**Background**

We build servo axes for handling machines and sell them to one large machine manufacturer, who reopens the price every year. Each axis needs a compact permanent-magnet AC servomotor with a holding brake, a resolver and plug connections. We need 20,000 a year.

**Goals**

- 0.85 Nm continuously at standstill, 0.6 Nm at 6,000 rpm (380 W), and 3.4 Nm peak.
- Hold at least 0.85 Nm with the power off.
- Carry 150 N across the middle of the shaft end at 6,000 rpm, with a bearing life of 15,000 hours.
- Let the fitter choose each cable's direction over at least 270 degrees.
- Manufacturing cost of about 150 euros, with room for yearly reductions.

**Constraints**

- Machine side: a 55 mm square mounting pad at the upper edge of an aluminium plate 250 x 250 x 6 mm, with a 40 mm locating bore and four M5 holes on a 63 mm circle. The screws are tightened from the motor's side.
- Driven side: a clamping hub for a plain shaft end, 11 k6 by 20 mm.
- Room: 200 mm behind the mounting face, 65 mm wide with the cables led forward, and 85 mm above the shaft's axis, plugs included.
- Mass: at most 2.5 kg.
- Existing inverter: 400 V supply, 600 V link, at most 10 A rms at the peak, a 24 V brake output, a two-pole resolver input (7 V, 10 kHz) and a KTY84 temperature input.
- Existing cables: one power and one signal plug, both M23, 26 mm across and 60 mm long.
- Surroundings: up to 40 °C, no forced air, dust and splashing water (IP64).

## Design

**What the motor has to withstand**

Three cases size it. Standstill at 0.85 Nm sets the heat. The 3.4 Nm peak sets the current and the joints. The side force of 150 N at 6,000 rpm sets the front bearing.

**1. The stator stack is the frame**

A stack shrunk into an aluminium tube would work. It adds a part and a fit, and its wall takes room from the iron inside the 55 mm. I leave the 55 mm square stack bare and painted, and clamp it between two shields with four M3 x 110 screws. At 1.5 kN each they hold 4 x 1,500 N x 0.15 x 0.026 m = 23 Nm by friction, against 3.4 Nm.

The long edges are notched for the M5 screws. In the front shield the notch lies 4.47 mm from the screw's centre, and the head needs 4.25.

**2. Brake and resolver follow behind the stack**

A brake in front would send its leads past the stator. Behind it, they join the phase leads under the power connector. The body ends at 175 mm, or 177.4 over the cover screws.

**3. Nine tooth coils and six poles**

A distributed winding has end turns that span a pole, about 20 mm at a radius of 19. A tooth coil crosses one 5.2 mm tooth, and its end turns stand only 3.6 mm high. It is also needle-wound in place.

The bore is 30 mm and the iron 51 mm long. Each coil has 65 turns of 0.375 mm wire.

- Torque per ampere rms, taking 0.86 T in the gap with the skew allowed for: 1.5 x 3 x 1.414 x 195 x 0.866 x 0.86 x 0.030 x 0.050 / 3 = 0.46 Nm/A.
- Rated: 1.4 A gives 0.64 Nm. Standstill: 1.85 A gives 0.85 Nm.
- Peak: 3.4 / 0.46 = 7.4 A, say 8 A with saturation. Fifty turns would need 8 x 65 / 50 = 10.4 A, more than the inverter gives.
- Hot: at 100 °C the magnets lose about 9% of their flux, so the same torques need 1.5, 2.03 and 8.8 A.

**4. One rotor sheet, used both ways round**

Nine slots and six poles cog every 20 degrees. The sheet's poles stand 5 degrees off its keying tab, so a second pack turned over sets its magnets 10 degrees on, half a period. No second die is needed.

A magnet of 5.5 g at a radius of 12.9 mm pulls outward with 0.0055 x 0.0129 x 628² = 28 N at 6,000 rpm. A 0.3 mm glass bandage holds it over the glue, at 6 x 28 / (2π x 0.3 x 24.6) = 3.6 N/mm² where glass in epoxy takes hundreds. That leaves 0.4 mm of running clearance.

**5. The rear bearing locates, the front one slides**

The brake gap is 0.2 mm and the resolver sits on the tail, so the fixed bearing belongs beside them. The brake's pilot clamps the outer ring of a 6000 and the tail screw clamps its inner ring. Warmth then moves the shaft in the front bore, where a wave washer loads the bearing with 60 N.

In front, a 12 mm bore would leave a step of only 0.5 mm behind the 11 mm shaft end. A 6902 with its 15 mm bore gives 2 mm. It carries 150 x 141 / 121.5 = 174 N. With the 60 N along the shaft the equivalent load is about 216 N, and (4,300 / 216)³ million turns is about 22,000 hours.

In torsion the C45 shaft sees 16 x 3,400 / (π x 11³) = 13 N/mm² at the peak. The side force bends the step behind its end with 32 x 150 x 10 / (π x 11³) = 11.5 N/mm², or 34 with a notch factor of 3; C45 endures over 200.

**6. Two elbows, staggered**

A straight 60 mm plug on a pad 33 mm above the axis reaches 93 mm, over the limit. Swivelling elbows end at 73.3 mm. In line, the signal nose would stop 6 mm behind the power elbow, with no room for its plug. I set the swivels 13.5 mm to either side of the axis. A 26 mm plug then passes the 26 mm elbow on a 27 mm offset.

The price is paid at the upper mounting screws. The power pad closes one notch 71 mm behind the flange, and the signal pad closes the other further back. These screws need a short key.

**7. Keeping 600 V and water in their places**

Moulded formers and the liners' ends give 3 mm of creepage from the end turns to the iron. A tee-shaped wedge parts the two phases in each slot.

A lip seal would rub and wear at 6,000 rpm, so a gap of 0.15 mm round the shaft does its work. Elsewhere there are O-rings, a gasket squeezed from 1.0 to 0.8 mm against a stop, blind outside threads, and resin and paint on the stack.

**8. Fourteen leads, no inner plugs**

- Three phase leads pass a guard that keeps them off the turning brake hub. The earth and two brake leads join them in the power connector's well.
- Two sensor leads run in one sleeve over the brake and meet six resolver leads under the signal connector.
- A grommet holds each bundle on its swivel's axis, so that it twists above the grommet only.
- Two spring pins, one from each end of the stack, and the sheets' pegs between them carry earth from shield to shield.

**Making, at 20,000 a year**

- Shields, resolver housing and cover: die-cast A380, with 0.4 mm of stock where they are turned or milled. Milling from bar would waste metal and hours. Zinc would turn some 0.4 kg of castings into 1 kg and break the mass limit.
- Stator and rotor sheets: stamped from 0.5 mm M400-50A, with pegs that interlock the packs in the die.
- Formers and lead guard: moulded in PPS-GF40, with draft; the guard's rim has a flat for the gate.
- Shaft: turned, keyways milled, seats ground between centres.
- Balancing rings and resolver spacer: turned from tube. Clamp ring: stamped.
- Tie screws: headed and rolled.
- Liners, gasket, grommets and labels: die-cut. Wedges: sawn from a drawn profile.
- Bought: bearings, brake, resolver, magnets, connectors, sensor, seals and standard screws.

**Assembly and service**

1. Pin the stack; fit formers and liners; wind; push in wedges; add sensor and guard; impregnate.
2. Bond rings and packs on the shaft; glue the magnets, bandage and balance.
3. Press the brake hub on against a shim picked in 0.05 mm steps, then the front bearing.
4. Put bearing and brake body into the rear shield and press in the rotor. Check the brake gap with a feeler through the connector's opening.
5. Guide the stator over the rotor on a slide, with a 0.25 mm brass sleeve in the gap. Add front shield and tie screws.
6. Fit spacer, gasket, housing and resolver; turn the resolver to its angle and clamp it.
7. Fit connectors and crimp the pins; close with the cover, measure the front shield's earth, and label.

For service, the cover comes off with four screws and bares the resolver.

**Check against the brief**

- 0.6, 0.85 and 3.4 Nm: within the inverter's 10 A by calculation, at 1.5, 2.03 and about 8.8 A hot; to be tested. Heat decides the first two.
- Heat at 40 °C: missed on my estimate, and to be tested. With cold magnets standstill loses 3 x 1.85² x 5.9 ohm = 61 W, for a winding at 133 °C. With hot ones it is 3 x 2.03² x 5.9 = 73 W and 151 °C, and the copper's rising resistance takes that past 155 °C. A longer stack must cut the current; its length and the iron's loss at 6,000 rpm are still to be worked out. Plain polyester, PBT included, is class B, for 130 °C, and would be the weak spot there. So the liners are polyester film between aramid papers, and the wedges and the lead guard are PPS, all for class F, 155 °C. They cost more and need an ageing test.
- Holding 0.85 Nm: met cold by the brake's rating of 1 Nm, missed hot. At 100 °C the magnets have lost about 9% of their flux, which leaves 1 x 0.91² = 0.83 Nm, and a hanging load could sink. A brake rated above 0.85 Nm when hot must replace it; with the same loss that is at least 0.85 / 0.91² = 1.03 Nm cold. Its armature must turn inside the lead guard's tube, 35.4 mm across at the narrowest. It may be longer, but then the shaft, the rear shield and the tie screws grow with it. Its hold when hot, with weaker magnets, is to be tested.
- Bearing life: met by calculation, about 22,000 hours against 15,000; the grease's life is to be tested.
- Room: met; 177.4 of 200 mm behind the face, 59 of 65 mm wide with the plugs forward as drawn, and 74.3 of 85 mm above the axis over the M23 plugs. A longer brake and stack have 200 - 177.4 = 22.6 mm to grow into.
- Mass: met as drawn on an estimate of 2.0 to 2.2 kg, of 2.5; to be weighed with the longer parts.
- Cable direction: missed in the worst case. Each swivel turns 330 degrees by itself, but with the signal cable led forward the power plug has only about 180 degrees left. I ask the buyer: will that do, or is there room for the signal connector under the motor, and an opening for its cable in the plate, which bars the way forward there?
- Mounting pad, hub, inverter and plugs: met, with the short key noted above. At 6,000 rpm the winding induces 1.73 x 0.46 x 628 / 3 = 167 V, of 400 V. The M5 heads have only 0.2 mm beside them, so the plate's threads must lie within 0.1 mm of their places.
- IP64: to be tested, with the joints of the bought connectors. The shaft gap is the weak spot, above all with the shaft upward. If it leaks, the front shield needs a seat for a lip seal.
- Cost: not costed. Quotes must show the 150 euros, and room for yearly reductions, before any die is ordered. The bare stack, the single rotor sheet, the castings and the missing inner plugs serve it.
- Still to prove: the sheets' pegs grip by 0.02 mm, which needs a punch that much narrower than its opening in the die. The front shield's earth relies on that grip too, so its resistance to the power connector's earth pin must be measured on every motor.

The model below still has the 1 Nm brake and the 51 mm stack. Both must be replaced, and the earth measured, before the motor is released; the buyer's answer is needed before the housing's die is ordered.

design.py (build123d, millimetres) builds the pieces and their assembly, and ends with product, the parts list, where each made piece names the folder of its shop programs. Its other words: bodies: what moves as one, the first standing still; joins: how the copies of a body hold; joints: a tree, each at 0 in the pose drawn; after: joints that move first; holds_by: the pair that keeps a setting, or hand, or load; stops: copies that meet at the end of a range; cables: drawn only; order: each copy with the way it comes from, and how far; show: about six seconds of the product at work; stands: false if it is held, hung or bolted down; mounted: what a wall, door or bench holds; part_of: the larger machine; carries: the load of its use; yearly: how many are made in a year; spec: the ratings, loads, sizes and flows of such a product; drives: what moves each axis; tolerances: datums, sizes and fits that matter, by piece. Part 1 of 3:

FILE: design.py
"""Permanent-magnet AC servomotor, 55 mm flange, 0.85 Nm, with holding brake and resolver.

Pieces on the motor's axis are drawn along their own Z, with X across the motor and Y up.
Names that end in _X are distances behind the mounting face.
"""
from functools import cache
from math import acos, atan2, cos, hypot, radians, sin, tan

from build123d import *


# ---- Frame and castings
AXIS_HEIGHT = 28
HALF = 27.5
STOCK = 0.4  # on cast faces that are machined
DRAFT = 0.7
CORE_DRAFT = 2
LEAD_IN = 0.4
BEYOND = 45  # a radius outside every casting
PILOT_D, PILOT_LENGTH, PILOT_PLAY = 50, 1.8, 0.04
CAVITY_R = 23.5
TIE_OUT, TIE_SIDE = 24, 14.5
TIES = [(-TIE_OUT, TIE_SIDE), (TIE_OUT, TIE_SIDE), (TIE_SIDE, -TIE_OUT), (-TIE_SIDE, -TIE_OUT)]
TIE_HEAD_D, TIE_HEAD_HEIGHT, TIE_SOCKET, TIE_SOCKET_DEPTH = 5.5, 3, 2.5, 1.6  # head as ISO 4762 M3
TIE_LENGTH, TIE_SHANK_D, TIE_THREAD_LENGTH, TIE_THREAD = 110, 2.7, 12, 8.5
EARTH_PIN_AT, HOUSING_DOWEL = (TIE_OUT, -TIE_SIDE), (22.5, -12.5)
# Two slotted spring pins pass through all sheets of the stack, clock it and bond it to the bare holes of both shields
EARTH_PIN_D, EARTH_PIN_LENGTH, EARTH_PIN_WALL, EARTH_PIN_PROUD, EARTH_PIN_SEAT = 3, 32, 0.6, 4.6, 5.5  # ISO 8752
DOWEL_D, DOWEL_LENGTH, DOWEL_SEAT, DOWEL_HOLE_D = 3, 8, 4.5, 3.1
PITCH = {2.5: 0.45, 3: 0.5, 4: 0.7}
CLEARANCE = {2.5: 2.9, 3: 3.4}
DRILL_ANGLE, HOLE_CHAMFER, REAM_STOCK = 140, 0.2, 0.2
PITCHES_PAST, REAM_SHORT = 2, 1  # how far the drill goes beyond a tap and a reamer

FLANGE_T, FLANGE_CORNER = 9, 1.5
FLANGE_D = 75  # the corners are turned with the spigot, and centre the chucking in which the bearing's seat is bored
SPIGOT_D, SPIGOT_HEIGHT, SPIGOT_WALL = 40, 2.5, 2.5
MOUNT_CIRCLE, MOUNT_HOLE_D = 63, 5.8
FRONT_LENGTH, FRONT_NOTCH, FRONT_NOTCH_R = 25, 17.8, 4.1  # the notch takes an ISO 4762 M5 head
FRONT_WALL, FRONT_BOSS_R, FRONT_BOSS_END, SHAFT_HOLE_D = 4, 17.3, 15, 15.3
FRONT_RECESS = 1  # inside the spigot, so that a hub on the shaft's shoulder turns clear
RIB_WIDTH, RIB_END = 3, 12

# ---- Stator: 9 slots, 6 poles
SHEET = 0.5
END_SHEETS, STATOR_SHEETS = 4, 102
STACK_NOTCH, STACK_NOTCH_R, STACK_EDGE_R = 18.8, 4, 1.5
STACK_X = FRONT_LENGTH
IRON_X, IRON_LENGTH = STACK_X + END_SHEETS * SHEET, STATOR_SHEETS * SHEET
# The die presses each sheet's dimples into its neighbour; a parting sheet with holes in their place ends a pack
DIMPLE_D, DIMPLE_HEIGHT, DIMPLE_GRIP = 1.5, 0.25, 0.02  # the pegs are so much wider than the pits and holes
PIT_D = DIMPLE_D - DIMPLE_GRIP
STACK_DIMPLES = [(-TIE_OUT, -TIE_SIDE), (-TIE_SIDE, TIE_OUT), (TIE_SIDE, TIE_OUT)]
SLOTS, FIRST_TOOTH = 9, 110
SLOT_PITCH = 360 / SLOTS
BORE_D, TOOTH_WIDTH = 30, 5.2
SLOT_FRONT, SLOT_BACK, SLOT_MOUTH, SLOT_FRONT_R, SLOT_R = 16.2, 21.6, 2, 0.5, 1.2
NEEDLE_LANE = 1.5  # stays free down the middle of each slot for the winding needle
LINER_T, WEDGE_T, WEDGE_WEB, WEDGE_PLAY = 0.25, 0.4, 0.5, 0.05
FORMER_T, FORMER_WALL, FORMER_RIM, FORMER_HEIGHT = 3, 1.2, 1, 5.5  # the caps and the liners' ends give 3 of creepage to the iron
FORMER_BORE_R, FORMER_R, FORMER_LIP_ANGLE = 15.2, 23.1, 30
WOUND_LENGTH = IRON_LENGTH + 2 * FORMER_T
COIL_HEAD = 3.6
COIL_LENGTH = WOUND_LENGTH + 2 * COIL_HEAD
COIL_END_X = IRON_X + IRON_LENGTH + FORMER_T + COIL_HEAD
COIL_TAIL_ANGLE, TAIL_R = 10, 20.7  # where leads leave the end turns
SENSOR_SIZE, SENSOR_R, SENSOR_ANGLE = (4.4, 3.6, 1.6), 19.6, FIRST_TOOTH - SLOT_PITCH  # on a coil at the star point
SLEEVE_BORE_D, SLEEVE_D, SLEEVE_BEND_R, SLEEVE_STUB, SENSOR_WAY = 2.5, 3.3, 10, 2.5, (8.6, 25)
GUARD_X = IRON_X + IRON_LENGTH + FORMER_T + FORMER_HEIGHT
GUARD_T, GUARD_BORE_R, GUARD_LENGTH, GUARD_SKIRT, GUARD_PLAY = 1.2, 17.9, 18.5, 1, 0.1
GUARD_GATE_FLAT = 22.4  # from the axis; the gate's vestige stands on it, clear of the shield's bore

# ---- Rear shield
REAR_X = IRON_X + IRON_LENGTH + END_SHEETS * SHEET
REAR_LENGTH, REAR_HALF, REAR_NOTCH, NOTCH_R, EDGE_R = 57, 28, 19, 3, 1.2
RIDGE_HALF, RIDGE_TOP, RIDGE_SIDE_DRAFT, RIDGE_TOP_DRAFT = 18.3, 32.7, 1.7, 1
PAD_LENGTH, PAD_HEIGHT = 32, 33
TIE_SEAT, TIE_POCKET_R = 48, 3.5
BRAKE_SEAT, BRAKE_SEAT_R, CAVITY_DRAFT = 44.2, 21.8, 1.2
REAR_BEARING_SEAT, REAR_HOLE_D, REAR_SPIGOT_D, REAR_SPIGOT_HEIGHT = 55, 22.6, 31, 2.7
RECESS_INNER_R, RECESS_OUTER_R, RECESS_RIB = 16.1, 22.6, 6.6
CHANNEL_HALF, CHANNEL_TOP, CHANNEL_START, CHANNEL_R = 13.4, 28.6, 7, 2.5
CHANNEL_FLOOR, CHANNEL_FLOOR_HALF, CHANNEL_FOOT = 21.4, 4.8, 17.3
REAR_WEB, HOUSING_WEB = 4.8, 5.8  # across the channels; they keep the base screws' holes blind
SAVER_OUT, SAVER_LOW, SAVER_HIGH = 25, 19.4, 24.7  # pockets that thin the pads' corners for the die
REAR_SAVER, HOUSING_SAVER, TIE_CORE_DEPTH = (6, 6.5), (8, 7.6), 8  # pockets' width and depth
WELL_FLOOR, WELL_DRAFT, EARTH_OUT, EARTH_THREAD = 18.6, 1.2, 19.5, 10
WELL_EDGE_OUT, WELL_EDGE_CUT = 15, (19, 4, 2)  # a slot blunts the edge where the well's floor meets the bore

# ---- Resolver housing and cover
GASKET_T, GASKET_GAP, LAND_R = 1, 0.8, 18  # the housing's land stops the squeeze at 20%
HOUSING_X = REAR_X + REAR_LENGTH + GASKET_GAP
COVER_X, COVER_T = 171, 4
HOUSING_LENGTH, HOUSING_NOTCH = COVER_X - HOUSING_X, 19.3
HOUSING_BORE_D, HOUSING_WALL, RESOLVER_SEAT = 49, 6, 2.5
HOUSING_SCREW_R, HOUSING_THREAD = 21.5, 7
HOUSING_WINDOW_R, HOUSING_CHANNEL_END, HOUSING_WELL_FLOOR = 22.3, 27, 18
HOUSING_RELIEF_START, HOUSING_RELIEF_OUT, HOUSING_RELIEF_LOW, HOUSING_RELIEF_HIGH = 21, 18, 20.6, 26.5
COVER_SCREWS = [(x, y) for x in (-TIE_OUT, TIE_OUT) for y in (TIE_SIDE, -TIE_SIDE)]
COVER_EDGE_R = 0.8
COVER_SPIGOT, COVER_WALL, COVER_HOLLOW_R, COVER_THREAD = 4.5, 2.4, 21, 7.5
PRY_SIDE, PRY_IN, PRY_WIDTH, PRY_DEPTH = 11, 24.5, 6, 1.2  # two notches underneath for a blade
CORD = 1.5  # of all O-rings
COVER_RING_D, GROOVE_WIDTH, GROOVE_DEPTH, GROOVE_LAND = 46, 2, 1.2, 1.3

# ---- Bearings: bore, outside, width, inner ring's outside
FRONT_BEARING, REAR_BEARING = (15, 28, 7, 19.2), (10, 26, 8, 15.1)  # 6902 and 6000
BALL_SHARE, RACE_SHARE = 0.3, 0.3  # the balls' radius of the bearing's height
WAVE_GAP, WAVE_FREE, WAVE_T, WAVE_WIDTH, WAVE_DRAWN_IN = 2, 3, 0.4, 2.4, 0.2
FRONT_SEAT_OVER, REAR_SEAT_OVER = 0.005, 0.004  # the middle of k5
# The rear bearing locates: the brake's pilot clamps its outer ring on the shield's shoulder, and the tail screw its inner ring on the shaft's
FRONT_BEARING_X, REAR_BEARING_X = FRONT_WALL + WAVE_GAP, REAR_X + REAR_BEARING_SEAT - REAR_BEARING[2]

# ---- Rotor: two packs, the second turned over, so that their magnets stand half a cogging period apart
POLES, PACKS, PACK_SHEETS, SKEW = 6, 2, 50, 10
PACK_LENGTH = PACK_SHEETS * SHEET
CORE_D, CORE_BORE_D, CORE_LENGTH = 23, 15, PACKS * PACK_LENGTH
CORE_X = IRON_X + (IRON_LENGTH - CORE_LENGTH) / 2
CORE_RIB_WIDTH, CORE_RIB_HEIGHT, CORE_DIMPLE_R = 0.9, 0.8, 9.5
TAB_WIDTH, TAB_DEPTH, TAB_PLAY = 3, 1, 0.1
MAGNET_T, MAGNET_WIDTH, MAGNET_CROWN_R, MAGNET_PLAY = 2.8, 10.6, 11, 0.4  # the play is along the pack
BANDAGE_T = 0.3
RING_D, RING_T = 27, 3.5
BOND_PLAY, SLIP_PLAY = 0.04, 0.02  # of bonded and of sliding seats

# ---- Brake and resolver
BRAKE_STAND_OFF = 0.3  # the flange stays off the shield's floor, so that its screws press the pilot on the bearing
BRAKE_X = REAR_X + BRAKE_SEAT - BRAKE_STAND_OFF
BRAKE_D, BRAKE_LENGTH, BRAKE_BORE_D, BRAKE_GAP = 34, 21, 13, 0.2
BRAKE_FLANGE_D, BRAKE_FLANGE_T, BRAKE_PILOT_LENGTH, BRAKE_SCREW_R = 43, 5, REAR_BEARING_X - BRAKE_X, 19
BRAKE_POLE_R, BRAKE_CUP_R, BRAKE_CUP_FLOOR, BRAKE_SHUNT_GAP = 9.5, 14.5, 3.5, 0.25
BRAKE_MAGNET_R, BRAKE_MAGNET_T, BOBBIN_T = 12, 1.5, 0.7
BRAKE_CUP_REAR = -BRAKE_FLANGE_T - BRAKE_MAGNET_T
BOBBIN_FRONT, BOBBIN_REAR = 0.5 - BRAKE_LENGTH, BRAKE_CUP_REAR - BRAKE_CUP_FLOOR
BRAKE_OUTLET_D, BRAKE_OUTLET_ANGLE, BRAKE_OUTLET_Z = 4, 115, -13
ARMATURE_T, BRAKE_SPRING_T, HUB_D, HUB_BORE_D, HUB_LENGTH, HUB_FLANGE_T = 3, 0.3, 19, 12, 10, 3
HUB_X = BRAKE_X - BRAKE_LENGTH - BRAKE_GAP - ARMATURE_T - BRAKE_SPRING_T - HUB_LENGTH
# The hub is pressed over its key against a shim, which is picked in steps of 0.05 to give the gap
HUB_PRESS, HUB_SHIM = 0.03, (12.1, 18, 0.5)  # H7/s6; DIN 988
KEY_SIZE, KEY_LENGTH, KEY_DEPTH = 4, 8, 2.5  # DIN 6885 A
KEY_X = HUB_X + HUB_LENGTH / 2
RESOLVER_X = HOUSING_X + RESOLVER_SEAT
RESOLVER_D, RESOLVER_LENGTH, RESOLVER_ROTOR_D, RESOLVER_BORE_D, RESOLVER_GAP = 36.8, 18, 20, 8, 0.3  # size 15
RESOLVER_CASE, RESOLVER_OUTLET_ANGLE, RESOLVER_OUTLET_Z = 16, 62, 11.5
TAIL_KEY_SIZE, TAIL_KEY_LENGTH, TAIL_KEY_DEPTH, TAIL_KEY_X = 2, 6, 1.2, RESOLVER_X + 4  # DIN 6885 A
REGISTER_PLAY = 0.01  # of the two fits that centre the resolver: the housing on the rear shield, and the case in the housing
SPACER_X = REAR_BEARING_X + REAR_BEARING[2]
SPACER_BORE_D, SPACER_D, SPACER_LENGTH, SPACER_EDGE = 10.05, 14, RESOLVER_X - SPACER_X, 0.2
CLAMP_X, CLAMP_BORE_D, CLAMP_D, CLAMP_T = RESOLVER_X + RESOLVER_CASE, 32, HOUSING_BORE_D - 0.3, 2
CLAMP_SCREW_R, CLAMP_SCREW_ANGLES, CLAMP_SCREW_LENGTH = 20.8, (30, 150, 270), 20
TAIL_WASHER = (4.3, 12, 1.6)  # DIN 7349

# ---- Shaft: plain end 11 k6 x 20 with a DIN 332 centre hole M4
SHAFT_END_D, SHAFT_END_OVER, SHAFT_END_LENGTH, SHAFT_CHAMFER = 11, 0.006, 20, 0.3
COLLAR_D, CORE_RELIEF_D, BRAKE_NECK_D, BRAKE_NECK_EDGE = 17, 14.6, 11.9, 0.1
COLLAR_X, CORE_SEAT_X = FRONT_BEARING_X + FRONT_BEARING[2], CORE_X - RING_T
CORE_SEAT_END_X = CORE_X + CORE_LENGTH + RING_T + 1
CLAMP_ROOM = 0.4  # the tail's two steps end so much short of what the tail screw clamps
TAIL_X = RESOLVER_X + RESOLVER_LENGTH - CLAMP_ROOM
CENTRE_D, CENTRE_THREAD = 6, 10

# ---- Connectors: M23 x 1 swivel elbows on a 28 square base
POWER_X, SIGNAL_X, CONNECTOR_OFFSET = 95, 156.5, 13.5
BASE_SIZE, BASE_T, BASE_HOLE_PITCH, BASE_SHOULDER, BASE_TOP = 28, 5, 22.6, 10.8, 14.3
BASE_OPENING_D, BASE_THREAD, BASE_RING_D = 20, 5.8, 22
NECK_R, BARREL_R, BARREL_Z, BARREL_FLAT, BARREL_FRONT = 12.2, 13, 28.3, 12, -23.5
NECK_BORE_R, SWIVEL_R, SWIVEL_FOOT, BARREL_BORE_R = 8.25, 10, 5, 9.5
SPINE_BACK, SPINE_HALF = 14.5, 6.5
SPLIT = [(-16.5, 13.5), (3, 33), (6.5, 33), (16, 38.5)]
SPLIT_STEP = 0.3
HOOD_SCREW_X, HOOD_SCREW_SEAT = 10.8, 37.7
HOOD_CROWN_R, HOOD_CROWN_STEP = 5.5, 0.4
HOOD_GROOVES = [(62, 5), (51, 5), (40, 5), (21, 0), (-45, -12)]  # angle above the side, rear end
NOSE_FRONT, NOSE_R, NOSE_BORE_R, NOSE_COLLAR = -41, 10.9, 9.7, -27
THREAD_D, THREAD_END, THREAD_GAP, POWER_TURNS, SIGNAL_TURNS = 23, -28.5, 16, 8, 11
PIN_TIP = -39.3
INSERT_FLOOR, INSERT_BACK, PIN_BACK = -29, -20, -16
POWER_PINS = [(5.5, 30 + 60 * k) for k in range(6)]
SIGNAL_PINS = [(6, 10 + 40 * k) for k in range(9)] + [(2.4, 90 + 120 * k) for k in range(3)]
POWER_PIN_D, SIGNAL_PIN_D = 2, 1
STOP_ANGLE, STOP_WIDTH, SIGNAL_BASE_TURN, ELBOW_TURN = 247, 15, -90, -3
POWER_BUNDLE_R, POWER_LEAD_D, SIGNAL_BUNDLE_R, SIGNAL_LEAD_D = 1.55, 1.5, 1.35, 0.9
GROMMET_T, GROMMET_GRIP, BUNDLE_GRIP = 3, 0.4, 0.2  # squeeze in the base and on the leads

# ---- Blank labels: sizes, distance behind the mounting face, height above the axis
LABEL_T, LABEL_R = 0.1, 2
RATING_PLATE, RATING_PLATE_X = (41, 29), 48
SEAL_D, SEAL_X = 19, 15.4
WARNING_LABEL, WARNING_X, WARNING_UP = (37.5, 22), 61, 4.5
HEAT_LABEL_SIDE, HEAT_LABEL_X, HEAT_LABEL_UP = 27, 116.5, 0


def slope(degrees):
    return tan(radians(degrees))


def polar(r, degrees):
    return r * cos(radians(degrees)), r * sin(radians(degrees))


def turned_by(corners, degrees):
    """The corners (x, y, radius) turned about the origin."""
    c, s = polar(1, degrees)
    return [(x * c - y * s, x * s + y * c, *radius) for x, y, *radius in corners]


def mirrored(side):
    """An outline's corners from those on one side of the X axis."""
    return side + [(x, -y, *radius) for x, y, *radius in reversed(side)]


def outline(corners, plane=Plane.XY):
    """A face through corners (x, y) or (x, y, radius), anticlockwise on the plane."""
    points, edges, ends = [Vector(x, y) for x, y, *_ in corners], [], []
    for k, (point, (_, _, *radius)) in enumerate(zip(points, corners)):
        if not radius:
            ends.append((point, point))
            continue
        back, ahead = (points[k - 1] - point).normalized(), (points[(k + 1) % len(points)] - point).normalized()
        reach = radius[0] / tan(acos(back.dot(ahead)) / 2)
        ends.append((point + back * reach, point + ahead * reach))
        edges.append(Edge.make_tangent_arc(ends[-1][0], -back, ends[-1][1]))
    edges += [Edge.make_line(a[1], b[0]) for a, b in zip(ends, ends[1:] + ends[:1]) if (a[1] - b[0]).length > 1e-6]
    face = Face(Wire.combine(edges)[0])
    return plane * (face if face.normal_at().Z > 0 else -face)


def section(corners):
    """Half a section (r, z) for a revolve about Z."""
    return outline(corners, Plane.XZ)


def ring_section(inner_r, outer_r, z0, z1, edge=0):
    """Half the section of a ring, with its four edges chamfered by edge."""
    if not edge:
        return section([(inner_r, z0), (outer_r, z0), (outer_r, z1), (inner_r, z1)])
    return section([(inner_r + edge, z0), (outer_r - edge, z0), (outer_r, z0 + edge), (outer_r, z1 - edge), (outer_r - edge, z1), (inner_r + edge, z1),
                    (inner_r, z1 - edge), (inner_r, z0 + edge)])


def at_z(z):
    return Plane.XY.offset(z)


def rectangle_corners(length, width, r):
    return [(x * length / 2, y * width / 2, r) for x, y in ((1, -1), (1, 1), (-1, 1), (-1, -1))]


def notched_corner(half, notch, notch_r, edge_r):
    return [(half, notch, edge_r), (notch, notch, notch_r), (notch, half, edge_r)]


def notched_square(half, notch, notch_r, edge_r):
    """The motor's section: a square whose corners leave room for the mounting screws."""
    return [c for k in range(4) for c in turned_by(notched_corner(half, notch, notch_r, edge_r), 90 * k)]


def arc_corners(r, start, end, count):
    """Corners whose roundings make one arc about the origin."""
    step = (end - start) / count
    return [(*polar(r / cos(radians(step / 2)), start + step * (k + 0.5)), r) for k in range(count)]


def tap_drill(size):
    return round(size - PITCH[size], 2)


def blind_hole(d, depth, drill_d, drill_depth):
    """A chamfered hole of d over a drilled one, down from z = 0."""
    point = drill_d / 2 / slope(DRILL_ANGLE / 2)
    with BuildPart() as hole:
        revolve(section([(0, 0), (0, -drill_depth - point), (drill_d / 2, -drill_depth), (drill_d / 2, -depth), (d / 2, -depth), (d / 2, -HOLE_CHAMFER),
                         (d / 2 + HOLE_CHAMFER, 0)]), Axis.Z)
    return hole.part


def tapped_hole(size, depth):
    return blind_hole(size, depth, tap_drill(size), depth + PITCHES_PAST * PITCH[size])


def dowel_hole():
    return blind_hole(DOWEL_D, DOWEL_SEAT, DOWEL_D - REAM_STOCK, DOWEL_SEAT + REAM_SHORT)


def plain_hole(d, depth):
    """Drilled and chamfered, down from z = 0."""
    r = d / 2
    with BuildPart() as hole:
        revolve(section([(0, 0), (0, -depth - r / slope(DRILL_ANGLE / 2)), (r, -depth), (r, -HOLE_CHAMFER), (r + HOLE_CHAMFER, 0)]), Axis.Z)
    return hole.part


def facing_front(x, y, z=0):
    return Location((x, y, z), (180, 0, 0))


def facing_up(x, y, z):
    return Location((x, y, z), (-90, 0, 0))


MOUNT_HOLES = [polar(MOUNT_CIRCLE / 2, 45 + 90 * k) for k in range(4)]
BRAKE_SCREWS = [polar(BRAKE_SCREW_R, 90 * k) for k in range(4)]
HOUSING_SCREWS = [polar(HOUSING_SCREW_R, 45 + 90 * k) for k in range(4)]
CLAMP_SCREWS = [polar(CLAMP_SCREW_R, a) for a in CLAMP_SCREW_ANGLES]
BASE_HOLES = [(x * BASE_HOLE_PITCH / 2, y * BASE_HOLE_PITCH / 2) for x in (-1, 1) for y in (-1, 1)]
POWER_SEAT, SIGNAL_SEAT = (-CONNECTOR_OFFSET, POWER_X - REAR_X), (CONNECTOR_OFFSET, SIGNAL_X - HOUSING_X)
PILOT_R = (PILOT_D - PILOT_PLAY) / 2


# ---------------------------------------------------------------- Front shield

def front_recess():
    r = SPIGOT_D / 2 - SPIGOT_WALL
    return section([(0, -SPIGOT_HEIGHT - STOCK), (r + 0.3, -SPIGOT_HEIGHT - STOCK), (r, FRONT_RECESS, 0.8), (0, FRONT_RECESS)])


@cache
def front_shield_casting():
    rear, pilot_end = FRONT_LENGTH + STOCK, FRONT_LENGTH + PILOT_LENGTH + STOCK
    spigot_r, spigot_end = SPIGOT_D / 2 + STOCK, -SPIGOT_HEIGHT - STOCK
    bore_r, floor, hole_r = FRONT_BEARING[1] / 2 - STOCK, FRONT_WALL + STOCK, SHAFT_HOLE_D / 2 - STOCK
    flange = [c for k in range(4) for c in turned_by([(HALF, HALF - FLANGE_CORNER, 1), (HALF - FLANGE_CORNER, HALF, 1)], 90 * k)]
    body = notched_square(HALF - (FLANGE_T + STOCK) * slope(DRAFT), FRONT_NOTCH, FRONT_NOTCH_R, EDGE_R)
    with BuildPart() as casting:
        extrude(outline(flange, at_z(-STOCK)), FLANGE_T + STOCK, taper=DRAFT)
        extrude(outline(body, at_z(FLANGE_T)), rear - FLANGE_T, taper=DRAFT)
        # Spigot in front, pilot for the stack behind
        revolve(section([(0, spigot_end), (spigot_r, spigot_end), (spigot_r + 0.15, -STOCK), (0, -STOCK)]), Axis.Z)
        revolve(front_recess(), Axis.Z, mode=Mode.SUBTRACT)
        revolve(section([(0, rear), (PILOT_R + STOCK + 0.1, rear), (PILOT_R + STOCK, pilot_end), (0, pilot_end)]), Axis.Z)
        # Room for the end turns round the bearing boss
        revolve(section([(0, pilot_end), (0, FRONT_RECESS), (hole_r - 0.25, FRONT_RECESS), (hole_r, floor), (bore_r - 0.35, floor, 0.8), (bore_r, FRONT_BOSS_END),
                         (FRONT_BOSS_R, FRONT_BOSS_END, 0.8),
                         (FRONT_BOSS_R + 0.5, FRONT_WALL, 1.2), (CAVITY_R - 0.6, FRONT_WALL, 1.2), (CAVITY_R, pilot_end)]), Axis.Z, mode=Mode.SUBTRACT)
        with BuildSketch(at_z(FRONT_WALL - 0.5)):
            with PolarLocations((FRONT_BOSS_R + CAVITY_R) / 2, 4, 45):
                Rectangle(CAVITY_R - FRONT_BOSS_R + 3, RIB_WIDTH)
        extrude(amount=RIB_END - FRONT_WALL + 0.5, taper=3)
        with Locations(*[(x, y, -STOCK) for x, y in MOUNT_HOLES]):
            Cone(MOUNT_HOLE_D / 2 - 0.7, MOUNT_HOLE_D / 2 - 0.3, FLANGE_T + STOCK, align=(Align.CENTER, Align.CENTER, Align.MIN), mode=Mode.SUBTRACT)
    return casting.part


# Machined outlines (r, z), in the order in which they are cut
FRONT_SPIGOT_CUT = [(SPIGOT_D / 2 - SPIGOT_WALL - 1, -SPIGOT_HEIGHT), (SPIGOT_D / 2 - LEAD_IN, -SPIGOT_HEIGHT), (SPIGOT_D / 2, LEAD_IN - SPIGOT_HEIGHT),
                    (SPIGOT_D / 2, 0), (FLANGE_D / 2, 0), (FLANGE_D / 2, FLANGE_T + 0.5), (BEYOND, FLANGE_T + 0.5)]
FRONT_PILOT_CUT = [(CAVITY_R - 1, FRONT_LENGTH + PILOT_LENGTH), (PILOT_R - LEAD_IN, FRONT_LENGTH + PILOT_LENGTH), (PILOT_R, FRONT_LENGTH + PILOT_LENGTH - LEAD_IN),
                   (PILOT_R, FRONT_LENGTH), (BEYOND, FRONT_LENGTH)]
FRONT_BORE_CUT = [(FRONT_BEARING[1] / 2 + LEAD_IN, FRONT_BOSS_END), (FRONT_BEARING[1] / 2, FRONT_BOSS_END - LEAD_IN), (FRONT_BEARING[1] / 2, FRONT_WALL),
                  (SHAFT_HOLE_D / 2 + LEAD_IN, FRONT_WALL),
                  (SHAFT_HOLE_D / 2, FRONT_WALL - LEAD_IN), (SHAFT_HOLE_D / 2, FRONT_RECESS - 0.6)]


def faced_off(cut, way):
    """What a cut on an end takes away; way is +1 at the rear and -1 in front."""
    far = cut[0][1] + 2 * way
    return section([*cut, (cut[-1][0], far), (cut[0][0], far)])


def bored_out(cut):
    return section([*cut, (0, cut[-1][1]), (0, cut[0][1])])


def make_front_shield():
    with BuildPart() as shield:
        add(front_shield_casting())
        revolve([faced_off(FRONT_SPIGOT_CUT, -1), faced_off(FRONT_PILOT_CUT, 1), bored_out(FRONT_BORE_CUT)], Axis.Z, mode=Mode.SUBTRACT)
        with Locations(*[(x, y, FLANGE_T / 2) for x, y in MOUNT_HOLES]):
            Cylinder(MOUNT_HOLE_D / 2, FLANGE_T, mode=Mode.SUBTRACT)
        with Locations(*[(x, y, FRONT_LENGTH) for x, y in TIES]):
            add(tapped_hole(3, TIE_THREAD), mode=Mode.SUBTRACT)
        with Locations((*EARTH_PIN_AT, FRONT_LENGTH)):
            add(plain_hole(EARTH_PIN_D, EARTH_PIN_SEAT), mode=Mode.SUBTRACT)
    return shield.part


# ---------------------------------------------------------------- Stator

STACK_OUTLINE = notched_square(HALF, STACK_NOTCH, STACK_NOTCH_R, STACK_EDGE_R)
TOOTH_ANGLES = [FIRST_TOOTH + SLOT_PITCH * k for k in range(SLOTS)]
SLOT_ANGLES = [a + SLOT_PITCH / 2 for a in TOOTH_ANGLES]


def slot_half(s, inset=0):
    """Half the slot's width at s from the axis, between parallel-sided teeth."""
    return s * slope(SLOT_PITCH / 2) - (TOOTH_WIDTH / 2 + inset) / cos(radians(SLOT_PITCH / 2))


def slot_corners():
    side = [(BORE_D / 2 - 1, -SLOT_MOUTH / 2), (SLOT_FRONT, -SLOT_MOUTH / 2, 0.25), (SLOT_FRONT, -slot_half(SLOT_FRONT), SLOT_FRONT_R),
            (SLOT_BACK, -slot_half(SLOT_BACK), SLOT_R)]
    return mirrored(side)


def stack_sheet(bore_d):
    with BuildSketch() as sheet:
        add(outline(STACK_OUTLINE))
        Circle(bore_d / 2, mode=Mode.SUBTRACT)
        with Locations(*TIES):
            Circle(CLEARANCE[3] / 2, mode=Mode.SUBTRACT)
        with Locations(EARTH_PIN_AT):
            Circle(EARTH_PIN_D / 2, mode=Mode.SUBTRACT)
    return sheet.sketch


def interlocked(sheet, dimples):
    """A sheet with half-sheared dimples: pits below, pegs above."""
    with BuildPart() as lamination:
        extrude(sheet, SHEET)
        with Locations(*dimples):
            Cylinder(PIT_D / 2, DIMPLE_HEIGHT, align=(Align.CENTER, Align.CENTER, Align.MIN), mode=Mode.SUBTRACT)
        with Locations(*[(x, y, SHEET) for x, y in dimples]):
            Cylinder(DIMPLE_D / 2, DIMPLE_HEIGHT, align=(Align.CENTER, Align.CENTER, Align.MIN))
    return lamination.part


def parting(sheet, dimples):
    """A pack's last sheet, whose holes take the pegs of the one before."""
    with BuildPart() as lamination:
        extrude(sheet, SHEET)
        with Locations(*dimples):
            Hole(PIT_D / 2)
    return lamination.part


def make_stator_lamination():
    with BuildPart() as lamination:
        add(interlocked(stack_sheet(BORE_D), STACK_DIMPLES))
        extrude([outline(turned_by(slot_corners(), a)) for a in SLOT_ANGLES], SHEET, mode=Mode.SUBTRACT)
    return lamination.part


def make_end_lamination():
    """Its wide bore is the register for a shield's pilot."""
    return interlocked(stack_sheet(PILOT_D), STACK_DIMPLES)


def make_stator_parting_sheet():
    return parting(stack_sheet(PILOT_D), STACK_DIMPLES)


def make_earth_pin():
    # At its fitted diameter; free it is 3.4
    with BuildPart() as pin:
        revolve(ring_section(EARTH_PIN_D / 2 - EARTH_PIN_WALL, EARTH_PIN_D / 2, 0, EARTH_PIN_LENGTH, 0.2), Axis.Z, 345)
    return pin.part


def former_pockets():
    """They keep the walls of the teeth's caps even."""
    inner, outer = SLOT_FRONT + FORMER_WALL / 2, FORMER_R - FORMER_WALL
    with BuildPart() as pockets:
        with BuildSketch():
            with PolarLocations((inner + outer) / 2, SLOTS, FIRST_TOOTH):
                RectangleRounded(outer - inner, TOOTH_WIDTH - 2 * FORMER_WALL, 0.6)
        extrude(amount=FORMER_T - FORMER_WALL, taper=2)
    return pockets.part


def make_coil_former():
    """Caps the teeth's ends; its rim and lips keep the end turns off shield and rotor."""
    top, lean = FORMER_T + FORMER_HEIGHT, 0.08
    with BuildPart() as former:
        revolve(section([(FORMER_BORE_R, 0), (FORMER_R, 0), (FORMER_R - lean, top), (FORMER_R - FORMER_RIM, top), (FORMER_R - FORMER_RIM - lean, FORMER_T),
                         (FORMER_BORE_R, FORMER_T)]), Axis.Z)
        lip = [(FORMER_BORE_R, FORMER_T), (FORMER_BORE_R + FORMER_RIM, FORMER_T), (FORMER_BORE_R + FORMER_RIM - lean, top), (FORMER_BORE_R + lean, top)]
        for a in TOOTH_ANGLES:
            revolve(section(lip).rotate(Axis.Z, a - FORMER_LIP_ANGLE / 2), Axis.Z, FORMER_LIP_ANGLE)
            for side in (-1, 1):
                end = Plane(origin=(*polar(FORMER_BORE_R, a + side * FORMER_LIP_ANGLE / 2), FORMER_T),
                            x_dir=(*polar(1, a + side * FORMER_LIP_ANGLE / 2 + side * 90), 0), z_dir=(*polar(side, a + side * FORMER_LIP_ANGLE / 2), 0))
                extrude(outline([(0, 0), (0.5, 0), (0.5, FORMER_HEIGHT), (-3 * lean, FORMER_HEIGHT)], end), FORMER_RIM + 0.1, both=True, mode=Mode.SUBTRACT)
        extrude([outline(turned_by(slot_corners(), a)) for a in SLOT_ANGLES], FORMER_T, mode=Mode.SUBTRACT)
        add(former_pockets(), mode=Mode.SUBTRACT)
    return former.part


LINED_FRONT, LINED_BACK = SLOT_FRONT + LINER_T, SLOT_BACK - LINER_T
COIL_FRONT = LINED_FRONT + WEDGE_T


def liner_corners():
    """Its lips turn in under the tooth tips as far as the needle's lane."""
    return mirrored([(SLOT_BACK, slot_half(SLOT_BACK), SLOT_R), (SLOT_FRONT, slot_half(SLOT_FRONT), SLOT_FRONT_R), (SLOT_FRONT, NEEDLE_LANE / 2),
                     (LINED_FRONT, NEEDLE_LANE / 2), (LINED_FRONT, slot_half(LINED_FRONT, LINER_T), SLOT_FRONT_R - LINER_T),
                     (LINED_BACK, slot_half(LINED_BACK, LINER_T), SLOT_R - LINER_T)])


def make_slot_liner():
    with BuildPart() as liner:
        extrude(outline(liner_corners()), WOUND_LENGTH)
    return liner.part


def wedge_corners():
    half = slot_half(LINED_FRONT, LINER_T) - WEDGE_PLAY
    return mirrored([(LINED_BACK, WEDGE_WEB / 2), (COIL_FRONT, WEDGE_WEB / 2), (COIL_FRONT, half), (LINED_FRONT, half, SLOT_FRONT_R - LINER_T)])


def make_slot_wedge():
    """A tee: its head laps both lips of the liner, and its web parts the slot's two phases up to the top of the end turns."""
    with BuildPart() as wedge:
        extrude(outline(wedge_corners()), COIL_LENGTH)
    return wedge.part


# A coil's side, along its tooth and across it: the lined half slot beside the needle's lane
COIL_SIDE = turned_by([(COIL_FRONT, -slot_half(COIL_FRONT, LINER_T)), (COIL_FRONT, -NEEDLE_LANE / 2), (LINED_BACK, -NEEDLE_LANE / 2),
                       (LINED_BACK, -slot_half(LINED_BACK, LINER_T), SLOT_R - LINER_T)], SLOT_PITCH / 2)


def make_coil():
    """Sixty-five turns, laid in layers round one tooth; with their enamel they fill two thirds of its section."""
    head = mirrored([*COIL_SIDE[:3], COIL_SIDE[3][:2]])
    with BuildPart() as coil:
        extrude([outline(COIL_SIDE), outline([(x, -y, *radius) for x, y, *radius in COIL_SIDE])], WOUND_LENGTH / 2, both=True)
        extrude([outline(head, at_z(z)) for z in (-COIL_LENGTH / 2, WOUND_LENGTH / 2)], COIL_HEAD)
        with BuildSketch(Plane.YZ):
            RectangleRounded(2 * COIL_SIDE[2][1] + 0.2, COIL_LENGTH, COIL_HEAD - 0.2)
        extrude(amount=FORMER_R, mode=Mode.INTERSECT)
    return coil.part


PHASE_ANGLES = [a - COIL_TAIL_ANGLE for a in TOOTH_ANGLES[:3]]


def make_lead_guard():
    """A lid over the coil links that holds the leads, and a tube that keeps them off the brake's hub and armature."""
    bore, skirt, rim, lean = FORMER_BORE_R + GUARD_PLAY, FORMER_BORE_R + FORMER_RIM + GUARD_PLAY / 2, FORMER_R - GUARD_PLAY, 0.22
    with BuildPart() as guard:
        revolve(section([(bore, 0), (skirt, 0), (skirt, -GUARD_SKIRT), (skirt + FORMER_RIM, -GUARD_SKIRT), (skirt + FORMER_RIM, 0), (rim, 0), (rim, GUARD_T),
                         (GUARD_BORE_R + GUARD_T - lean, GUARD_T), (GUARD_BORE_R + GUARD_T - 2 * lean, GUARD_LENGTH), (GUARD_BORE_R, GUARD_LENGTH),
                         (GUARD_BORE_R - lean, GUARD_T, 0.4), (bore, GUARD_T)]), Axis.Z)
        # A key between two lips of the former, holes for the phase leads, a notch for the sensor's sleeve and a flat for the gate
        with BuildSketch():
            with PolarLocations(skirt, 1, SLOT_ANGLES[4]):
                Rectangle(1.4, 2.6)
        extrude(amount=-GUARD_SKIRT)
        with BuildSketch():
            with Locations(*[polar(TAIL_R, a) for a in PHASE_ANGLES]):
                Circle(POWER_LEAD_D / 2 + GUARD_PLAY)
            with PolarLocations(TAIL_R + SLEEVE_D / 2, 1, SENSOR_ANGLE):
                SlotCenterToCenter(SLEEVE_D, SLEEVE_D + GUARD_PLAY)
            with Locations((0, -GUARD_GATE_FLAT)):
                Rectangle(FORMER_R, FORMER_RIM, align=(Align.CENTER, Align.MAX))
        extrude(amount=GUARD_T, mode=Mode.SUBTRACT)
    return guard.part


SLEEVE_X, SLEEVE_END_X = COIL_END_X + SENSOR_SIZE[2], HOUSING_X + HOUSING_WALL + 1
SLEEVE_START = polar(TAIL_R, SENSOR_ANGLE)
SLEEVE_SHIFT = [end - start for start, end in zip(SLEEVE_START, SENSOR_WAY)]
SLEEVE_RISE, SLEEVE_TURN = hypot(*SLEEVE_SHIFT), atan2(*SLEEVE_SHIFT[::-1]) / radians(1)
SLEEVE_BEND = acos(1 - SLEEVE_RISE / 2 / SLEEVE_BEND_R) / radians(1)


def make_sensor_sleeve():
    """The second insulation of the sensor's leads, unbroken from the sensor to the resolver's room."""
    with BuildPart() as sleeve:
        with BuildLine(Plane.XZ):
            stub = Line((0, 0), (0, SLEEVE_STUB))
            rise = JernArc(stub @ 1, stub % 1, SLEEVE_BEND_R, -SLEEVE_BEND)
            level = JernArc(rise @ 1, rise % 1, SLEEVE_BEND_R, SLEEVE_BEND)
            Line((SLEEVE_RISE, (level @ 1).Z), (SLEEVE_RISE, SLEEVE_END_X - SLEEVE_X))
        with BuildSketch():
            Circle(SLEEVE_D / 2)
            Circle(SLEEVE_BORE_D / 2, mode=Mode.SUBTRACT)
        sweep()
    return sleeve.part


def make_temperature_sensor():
    with BuildPart() as sensor:
        with BuildSketch():
            RectangleRounded(*SENSOR_SIZE[:2], 1)
        extrude(amount=SENSOR_SIZE[2])
    return sensor.part


# ---------------------------------------------------------------- Rotor

CORE_SEAT_R, HUB_SEAT_R, TAIL_SEAT_R = (CORE_BORE_D - BOND_PLAY) / 2, (HUB_BORE_D + HUB_PRESS) / 2, (RESOLVER_BORE_D - SLIP_PLAY) / 2

# Each step's radius, its rear end, whether it is a ground seat, and its chamfer
SHAFT_STEPS = [((SHAFT_END_D + SHAFT_END_OVER) / 2, 0, True, SHAFT_CHAMFER),
               ((FRONT_BEARING[0] + FRONT_SEAT_OVER) / 2, COLLAR_X, True, SHAFT_CHAMFER),
               (COLLAR_D / 2, CORE_SEAT_X, False, SHAFT_CHAMFER),
               (CORE_SEAT_R, CORE_SEAT_END_X, True, SHAFT_CHAMFER),
               (CORE_RELIEF_D / 2, HUB_X - HUB_SHIM[2], False, SHAFT_CHAMFER),
               (HUB_SEAT_R, HUB_X + HUB_LENGTH, True, SHAFT_CHAMFER),
               (BRAKE_NECK_D / 2, REAR_BEARING_X, False, BRAKE_NECK_EDGE),
               ((REAR_BEARING[0] + REAR_SEAT_OVER) / 2, RESOLVER_X - CLAMP_ROOM, True, SHAFT_CHAMFER),
               (TAIL_SEAT_R, TAIL_X, True, SHAFT_CHAMFER)]


def shaft_outline(stock=0):
    """(r, z) from the front end to the tail, with stock on the seats; each step has a lead-in on the side away from the collar."""
    radii, points, start = [0, *(step[0] for step in SHAFT_STEPS), 0], [], -SHAFT_END_LENGTH
    for (r, end, seat, edge), before, after in zip(SHAFT_STEPS, radii, radii[2:]):
        over, front, rear = stock * seat, min(r - before, edge), min(r - after, edge)
        points += [(r - front, start), (r + over, start + front + over)] if front > 0 else [(r + over, start)]
        points += [(r + over, end - rear - over), (r - rear, end)] if rear > 0 else [(r + over, end)]
        start = end
    return [p for p, q in zip(points, points[1:] + [None]) if q is None or abs(p[0] - q[0]) + abs(p[1] - q[1]) > 1e-6]


def centre_hole():
    with BuildPart() as hole:
        add(tapped_hole(4, CENTRE_THREAD))
        revolve(section([(0, 0), (0, -CENTRE_D / 2 / slope(30)), (CENTRE_D / 2, 0)]), Axis.Z)
    return hole.part


TAB_WAY = (CORE_X - RING_T / 2, HUB_X + TAB_WIDTH)  # centres of its ends
TAB_WAY_FLOOR = CORE_BORE_D / 2 - TAB_DEPTH - 2 * TAB_PLAY


def make_shaft():
    with BuildPart() as shaft:
        revolve(section([(0, -SHAFT_END_LENGTH), *shaft_outline(), (0, TAIL_X)]), Axis.Z)
        with Locations(facing_front(0, 0, -SHAFT_END_LENGTH), Location((0, 0, TAIL_X))):
            add(centre_hole(), mode=Mode.SUBTRACT)
        # Ways for the laminations' tabs and the keys of brake hub and resolver, all in line
        with BuildSketch(Plane(facing_up(0, TAB_WAY_FLOOR, sum(TAB_WAY) / 2))):
            SlotCenterToCenter(TAB_WAY[1] - TAB_WAY[0], TAB_WIDTH, rotation=90)
        with BuildSketch(Plane(facing_up(0, HUB_BORE_D / 2 - KEY_DEPTH, KEY_X))):
            SlotOverall(KEY_LENGTH, KEY_SIZE, rotation=90)
        with BuildSketch(Plane(facing_up(0, RESOLVER_BORE_D / 2 - TAIL_KEY_DEPTH, TAIL_KEY_X))):
            SlotOverall(TAIL_KEY_LENGTH, TAIL_KEY_SIZE, rotation=90)
        extrude(amount=COLLAR_D / 2, mode=Mode.SUBTRACT)
    return shaft.part


def rotor_outline():
    """Round, with a rib between each two magnets; the poles stand half the skew off the tab."""
    r, half = CORE_D / 2, CORE_RIB_WIDTH / 2
    root = 90 - acos(half / r) / radians(1)
    pole = [polar(r, -root), (r + CORE_RIB_HEIGHT, -half, 0.3), (r + CORE_RIB_HEIGHT, half, 0.3), polar(r, root), *arc_corners(r, root, 360 / POLES - root, 1)]
    return [c for k in range(POLES) for c in turned_by(pole, 360 / POLES * k + SKEW / 2)]


def rotor_bore():
    r, half = CORE_BORE_D / 2, (TAB_WIDTH - TAB_PLAY) / 2
    root = 90 - acos(half / r) / radians(1)
    return [polar(r, 90 - root), (half, r - TAB_DEPTH, 0.3), (-half, r - TAB_DEPTH, 0.3), polar(r, 90 + root), *arc_corners(r, 90 + root, 450 - root, 4)]


POLE_ANGLES = [360 / POLES * (k + 0.5) for k in range(POLES)]
CORE_DIMPLES = [polar(CORE_DIMPLE_R, a + SKEW / 2) for a in POLE_ANGLES[::2]]


def rotor_sheet():
    with BuildSketch() as sheet:
        add(outline(rotor_outline()))
        add(outline(rotor_bore()), mode=Mode.SUBTRACT)
    return sheet.sketch


def make_rotor_lamination():
    return interlocked(rotor_sheet(), CORE_DIMPLES)


def make_rotor_parting_sheet():
    return parting(rotor_sheet(), CORE_DIMPLES)


MAGNET_LENGTH, MAGNET_R = PACK_LENGTH - MAGNET_PLAY, CORE_D / 2 + MAGNET_T


def magnet_section():
    """A loaf: its crown is rounder than the bore, so that the field fades toward its edges."""
    with BuildSketch() as loaf:
        with Locations((MAGNET_R - MAGNET_CROWN_R, 0)):
            Circle(MAGNET_CROWN_R)
        Circle(CORE_D / 2, mode=Mode.SUBTRACT)
        with Locations((CORE_D / 2, 0)):
            Rectangle(CORE_D, MAGNET_WIDTH, mode=Mode.INTERSECT)
    return loaf.sketch


def make_magnet():
    with BuildPart() as magnet:
        extrude(magnet_section(), MAGNET_LENGTH)
    return magnet.part


# Each row lies against its balancing ring
MAGNET_PLACES = [(z, a + side * SKEW / 2) for z, side in ((0, 1), (CORE_LENGTH - MAGNET_LENGTH, -1)) for a in POLE_ANGLES]


def make_bandage():
    """Its resin fills the hollows beside the magnets' crowns."""
    with BuildPart() as bandage:
        revolve(ring_section(MAGNET_R - BANDAGE_T, MAGNET_R + BANDAGE_T, 0, CORE_LENGTH), Axis.Z)
        with Locations(*[Location((0, 0, z), a) for z, a in MAGNET_PLACES]):
            add(make_magnet(), mode=Mode.SUBTRACT)
    return bandage.part


def make_balancing_ring():
    with BuildPart() as ring:
        revolve(ring_section(CORE_BORE_D / 2, RING_D / 2, 0, RING_T, LEAD_IN), Axis.Z)
    return ring.part


def make_resolver_spacer():
    with BuildPart() as spacer:
        revolve(ring_section(SPACER_BORE_D / 2, SPACER_D / 2, 0, SPACER_LENGTH, SPACER_EDGE), Axis.Z)
    return spacer.part


def make_key(size, length):
    with BuildPart() as key:
        with BuildSketch():
            SlotOverall(length, size, rotation=90)
        extrude(amount=size)
    return key.part

# ---------------------------------------------------------------- Rear shield

def rear_shield_outline(z, pad):
    lean = z * slope(DRAFT)
    half, notch, ridge = REAR_HALF - lean, REAR_NOTCH - lean, RIDGE_HALF - z * slope(RIDGE_SIDE_DRAFT)
    top = PAD_HEIGHT + STOCK + (PAD_LENGTH - z) * slope(DRAFT) if pad else RIDGE_TOP - z * slope(RIDGE_TOP_DRAFT)
    far = [(half, notch, EDGE_R), (ridge, notch, NOTCH_R), (ridge, top, 1.5)]
    near = [(-half, top, 1.5)] if pad else [(-x, y, r) for x, y, r in reversed(far)]
    return far + near + [c for a in (180, 270) for c in turned_by(notched_corner(half, notch, NOTCH_R, EDGE_R), a)]


def tie_pocket(x, y, grow=0):
    """Open to the side and to the notch, round the head of a tie screw."""
    inner, low = TIE_OUT - TIE_POCKET_R - grow, TIE_SIDE - TIE_POCKET_R - grow
    corners = [(inner, low, TIE_POCKET_R + grow), (PAD_HEIGHT, low), (PAD_HEIGHT, TIE_OUT), (inner, TIE_OUT)]
    corners = corners if abs(x) > abs(y) else [(b, a, *radius) for a, b, *radius in corners]
    return [(a * x / abs(x), b * y / abs(y), *radius) for a, b, *radius in corners]


def channel_outline(*floor):
    side = [*floor, (CHANNEL_HALF, CHANNEL_TOP, CHANNEL_R)]
    return side + [(-x, y, *radius) for x, y, *radius in reversed(side)]


def channel_web(side, width, z0, z1, draft):
    """Under a connector's inner screws; it grows from z0 toward z1."""
    x, grown = side * (CONNECTOR_OFFSET - BASE_HOLE_PITCH / 2), width + 2 * abs(z1 - z0) * slope(draft)
    return outline([(x - width / 2, z0), (x + width / 2, z0), (x + grown / 2, z1), (x - grown / 2, z1)], Plane.XZ)


def rear_shield_channel():
    """The leads' two ways under the ridge."""
    rear = REAR_LENGTH + STOCK
    mouth = outline(channel_outline((CHANNEL_FLOOR_HALF, CHANNEL_FLOOR), (CHANNEL_HALF, CHANNEL_FOOT)), Plane((0, 0, rear), (-1, 0, 0), (0, 0, -1)))
    with BuildPart() as channel:
        extrude(mouth, rear - CHANNEL_START, taper=1)
        extrude(channel_web(-1, REAR_WEB, rear, CHANNEL_START, 1), BEYOND, both=True, mode=Mode.SUBTRACT)
    return channel.part


def well_core(seat, floor):
    """The side core under a connector."""
    r, bottom, above = BASE_OPENING_D / 2 - 0.2, floor + STOCK - PAD_HEIGHT, 2
    with BuildPart() as core:
        revolve(section([(0, bottom), (r + bottom * slope(WELL_DRAFT), bottom, 0.8), (r + above * slope(WELL_DRAFT), above), (0, above)]), Axis.Z)
    return facing_up(seat[0], PAD_HEIGHT, seat[1]) * core.part


def rear_shield_core():
    """The room for end turns, brake and bearing, and leads for the tie screws' holes."""
    front, floor, seat, bore_r = -PILOT_LENGTH - STOCK, BRAKE_SEAT - STOCK, REAR_BEARING_SEAT - STOCK, REAR_BEARING[1] / 2 - STOCK
    with BuildPart() as core:
        revolve(section([(0, front), (CAVITY_R, front), (CAVITY_R - (floor - front) * slope(CAVITY_DRAFT), floor, 0.8), (bore_r + 0.1, floor),
                         (bore_r - 0.35, seat, 0.8), (0, seat)]), Axis.Z)
        with Locations(*[(x, y, -STOCK) for x, y in TIES]):
            Cone(CLEARANCE[3] / 2 - 0.1, CLEARANCE[3] / 2 - 0.45, TIE_CORE_DEPTH, align=(Align.CENTER, Align.CENTER, Align.MIN))
    return core.part


def saver_outline(side, width, z):
    return outline(rectangle_corners(width, SAVER_HIGH - SAVER_LOW, 1.5), Plane(origin=(side * (SAVER_OUT - width / 2), (SAVER_LOW + SAVER_HIGH) / 2, z)))


@cache
def rear_shield_body():
    """The casting before its two large cores are taken out."""
    rear, spigot_end, seat = REAR_LENGTH + STOCK, REAR_LENGTH + REAR_SPIGOT_HEIGHT + STOCK, REAR_BEARING_SEAT - STOCK
    spigot_r, hole_r = REAR_SPIGOT_D / 2 + STOCK, REAR_HOLE_D / 2 - STOCK
    with BuildSketch(at_z(rear)) as recesses:
        Circle(RECESS_OUTER_R)
        Circle(RECESS_INNER_R, mode=Mode.SUBTRACT)
        for a in (45, 135):
            Rectangle(2 * BEYOND, RECESS_RIB, rotation=a, mode=Mode.SUBTRACT)
        fillet(recesses.vertices(), 1.5)
    with BuildPart() as casting:
        loft([outline(rear_shield_outline(z, True), at_z(z)) for z in (-STOCK, PAD_LENGTH)], ruled=True)
        loft([outline(rear_shield_outline(z, False), at_z(z)) for z in (PAD_LENGTH, rear)], ruled=True)
        revolve(section([(0, -PILOT_LENGTH - STOCK), (PILOT_R + STOCK, -PILOT_LENGTH - STOCK), (PILOT_R + STOCK + 0.1, -STOCK), (0, -STOCK)]), Axis.Z)
        revolve(section([(0, rear), (spigot_r + 0.1, rear), (spigot_r, spigot_end), (0, spigot_end)]), Axis.Z)
        extrude([outline(tie_pocket(x, y), at_z(TIE_SEAT)) for x, y in TIES], rear - TIE_SEAT, taper=-CORE_DRAFT, mode=Mode.SUBTRACT)
        # Pad's pocket, hole behind the bearing, recesses and lead channel
        extrude(saver_outline(-1, REAR_SAVER[0], PAD_LENGTH), REAR_SAVER[1], dir=(0, 0, -1), taper=4, mode=Mode.SUBTRACT)
        revolve(section([(0, seat), (hole_r - 0.3, seat), (hole_r, spigot_end), (0, spigot_end)]), Axis.Z, mode=Mode.SUBTRACT)
        extrude(recesses.sketch, TIE_SEAT - rear, taper=CORE_DRAFT, mode=Mode.SUBTRACT)
        add(rear_shield_channel(), mode=Mode.SUBTRACT)
    return casting.part


REAR_SPIGOT_R, REAR_END = (REAR_SPIGOT_D - REGISTER_PLAY) / 2, REAR_LENGTH + REAR_SPIGOT_HEIGHT
REAR_PILOT_CUT = [(r, FRONT_LENGTH - z) for r, z in FRONT_PILOT_CUT]
REAR_SPIGOT_CUT = [(REAR_HOLE_D / 2 - 1, REAR_END), (REAR_SPIGOT_R - LEAD_IN, REAR_END), (REAR_SPIGOT_R, REAR_END - LEAD_IN), (REAR_SPIGOT_R, REAR_LENGTH),
                   (BEYOND, REAR_LENGTH)]
REAR_BORE_CUT = [(BRAKE_SEAT_R, BRAKE_SEAT - 2), (BRAKE_SEAT_R, BRAKE_SEAT), (REAR_BEARING[1] / 2 + LEAD_IN, BRAKE_SEAT), (REAR_BEARING[1] / 2, BRAKE_SEAT + LEAD_IN),
                 (REAR_BEARING[1] / 2, REAR_BEARING_SEAT), (REAR_HOLE_D / 2, REAR_BEARING_SEAT), (REAR_HOLE_D / 2, REAR_END + 1)]
WELL_EDGE = (WELL_EDGE_CUT[1] / 2 - WELL_EDGE_OUT, WELL_FLOOR, POWER_SEAT[1])


def connector_recess(seat, floor):
    """What the mill takes away for a connector: the pad's top, the opening and four tapped holes."""
    r, depth = BASE_OPENING_D / 2, PAD_HEIGHT - floor
    with BuildPart() as cut:
        Box(4 * BEYOND, 4 * BEYOND, 2, align=(Align.CENTER, Align.CENTER, Align.MIN))
        revolve(section([(0, 0), (0, -depth), (r, -depth), (r, -LEAD_IN), (r + LEAD_IN, 0)]), Axis.Z)
        with Locations(*BASE_HOLES):
            add(tapped_hole(3, BASE_THREAD))
    return facing_up(seat[0], PAD_HEIGHT, seat[1]) * cut.part


def make_rear_shield():
    with BuildPart() as shield:
        add(rear_shield_body())
        add(rear_shield_core(), mode=Mode.SUBTRACT)
        add(well_core(POWER_SEAT, WELL_FLOOR), mode=Mode.SUBTRACT)
        for cut in (faced_off(REAR_PILOT_CUT, -1), faced_off(REAR_SPIGOT_CUT, 1), bored_out(REAR_BORE_CUT)):
            revolve(cut, Axis.Z, mode=Mode.SUBTRACT)
        add(connector_recess(POWER_SEAT, WELL_FLOOR), mode=Mode.SUBTRACT)
        with BuildSketch(Plane(facing_up(*WELL_EDGE))):
            SlotOverall(*WELL_EDGE_CUT[:2], rotation=90)
        extrude(amount=-WELL_EDGE_CUT[2], mode=Mode.SUBTRACT)
        with Locations(*[(x, y, TIE_SEAT / 2) for x, y in TIES]):
            Cylinder(CLEARANCE[3] / 2, TIE_SEAT, mode=Mode.SUBTRACT)
        with Locations(*[(x, y, (BRAKE_SEAT + TIE_SEAT) / 2) for x, y in BRAKE_SCREWS]):
            Cylinder(CLEARANCE[2.5] / 2, TIE_SEAT - BRAKE_SEAT, mode=Mode.SUBTRACT)
        with Locations(*[(x, y, REAR_LENGTH) for x, y in HOUSING_SCREWS]):
            add(tapped_hole(3, HOUSING_THREAD), mode=Mode.SUBTRACT)
        with Locations(facing_up(-EARTH_OUT, WELL_FLOOR, POWER_SEAT[1])):
            add(tapped_hole(3, EARTH_THREAD), mode=Mode.SUBTRACT)
        with Locations(facing_front(*EARTH_PIN_AT)):
            add(plain_hole(EARTH_PIN_D, EARTH_PIN_SEAT), mode=Mode.SUBTRACT)
        with Locations((*HOUSING_DOWEL, REAR_LENGTH)):
            add(dowel_hole(), mode=Mode.SUBTRACT)
    return shield.part


TIE_HEAD = [(TIE_SHANK_D / 2, -0.2), (TIE_SHANK_D / 2 + 0.2, 0), (TIE_HEAD_D / 2, 0), (TIE_HEAD_D / 2, TIE_HEAD_HEIGHT - 0.3),
            (TIE_HEAD_D / 2 - 0.3, TIE_HEAD_HEIGHT), (0, TIE_HEAD_HEIGHT)]


def make_tie_screw():
    """Its shank stays at the diameter from which the thread is rolled."""
    thread_end = TIE_THREAD_LENGTH - TIE_LENGTH
    with BuildPart() as screw:
        revolve(section([(0, -TIE_LENGTH), (3 / 2, -TIE_LENGTH), (3 / 2, thread_end), (TIE_SHANK_D / 2, thread_end), *TIE_HEAD]), Axis.Z)
        with BuildSketch(at_z(TIE_HEAD_HEIGHT)):
            RegularPolygon(TIE_SOCKET / 2, 6, major_radius=False)
        extrude(amount=-TIE_SOCKET_DEPTH, mode=Mode.SUBTRACT)
    return screw.part


# ---------------------------------------------------------------- Gasket, resolver housing, cover

GASKET_BORE_D, GASKET_WINDOW_LOW = 2 * LAND_R + 0.6, 21


def gasket_outline():
    """The rear shield's end face."""
    grow, corners = (REAR_LENGTH - TIE_SEAT) * slope(CORE_DRAFT), rear_shield_outline(REAR_LENGTH, False)
    (half, notch, _), ridge_foot, ridge_top = corners[:3]
    inner, low, r = TIE_OUT - TIE_POCKET_R - grow, TIE_SIDE - TIE_POCKET_R - grow, TIE_POCKET_R + grow
    far = [(low, -half, 0.5), (low, -inner, r), (notch, -inner, 0.5), (notch, -notch, 1), (half, -notch, EDGE_R), (half, low, 0.5), (inner, low, r),
           (inner, notch, 0.5), ridge_foot, ridge_top]
    return far + [(-x, y, r) for x, y, r in reversed(far)]
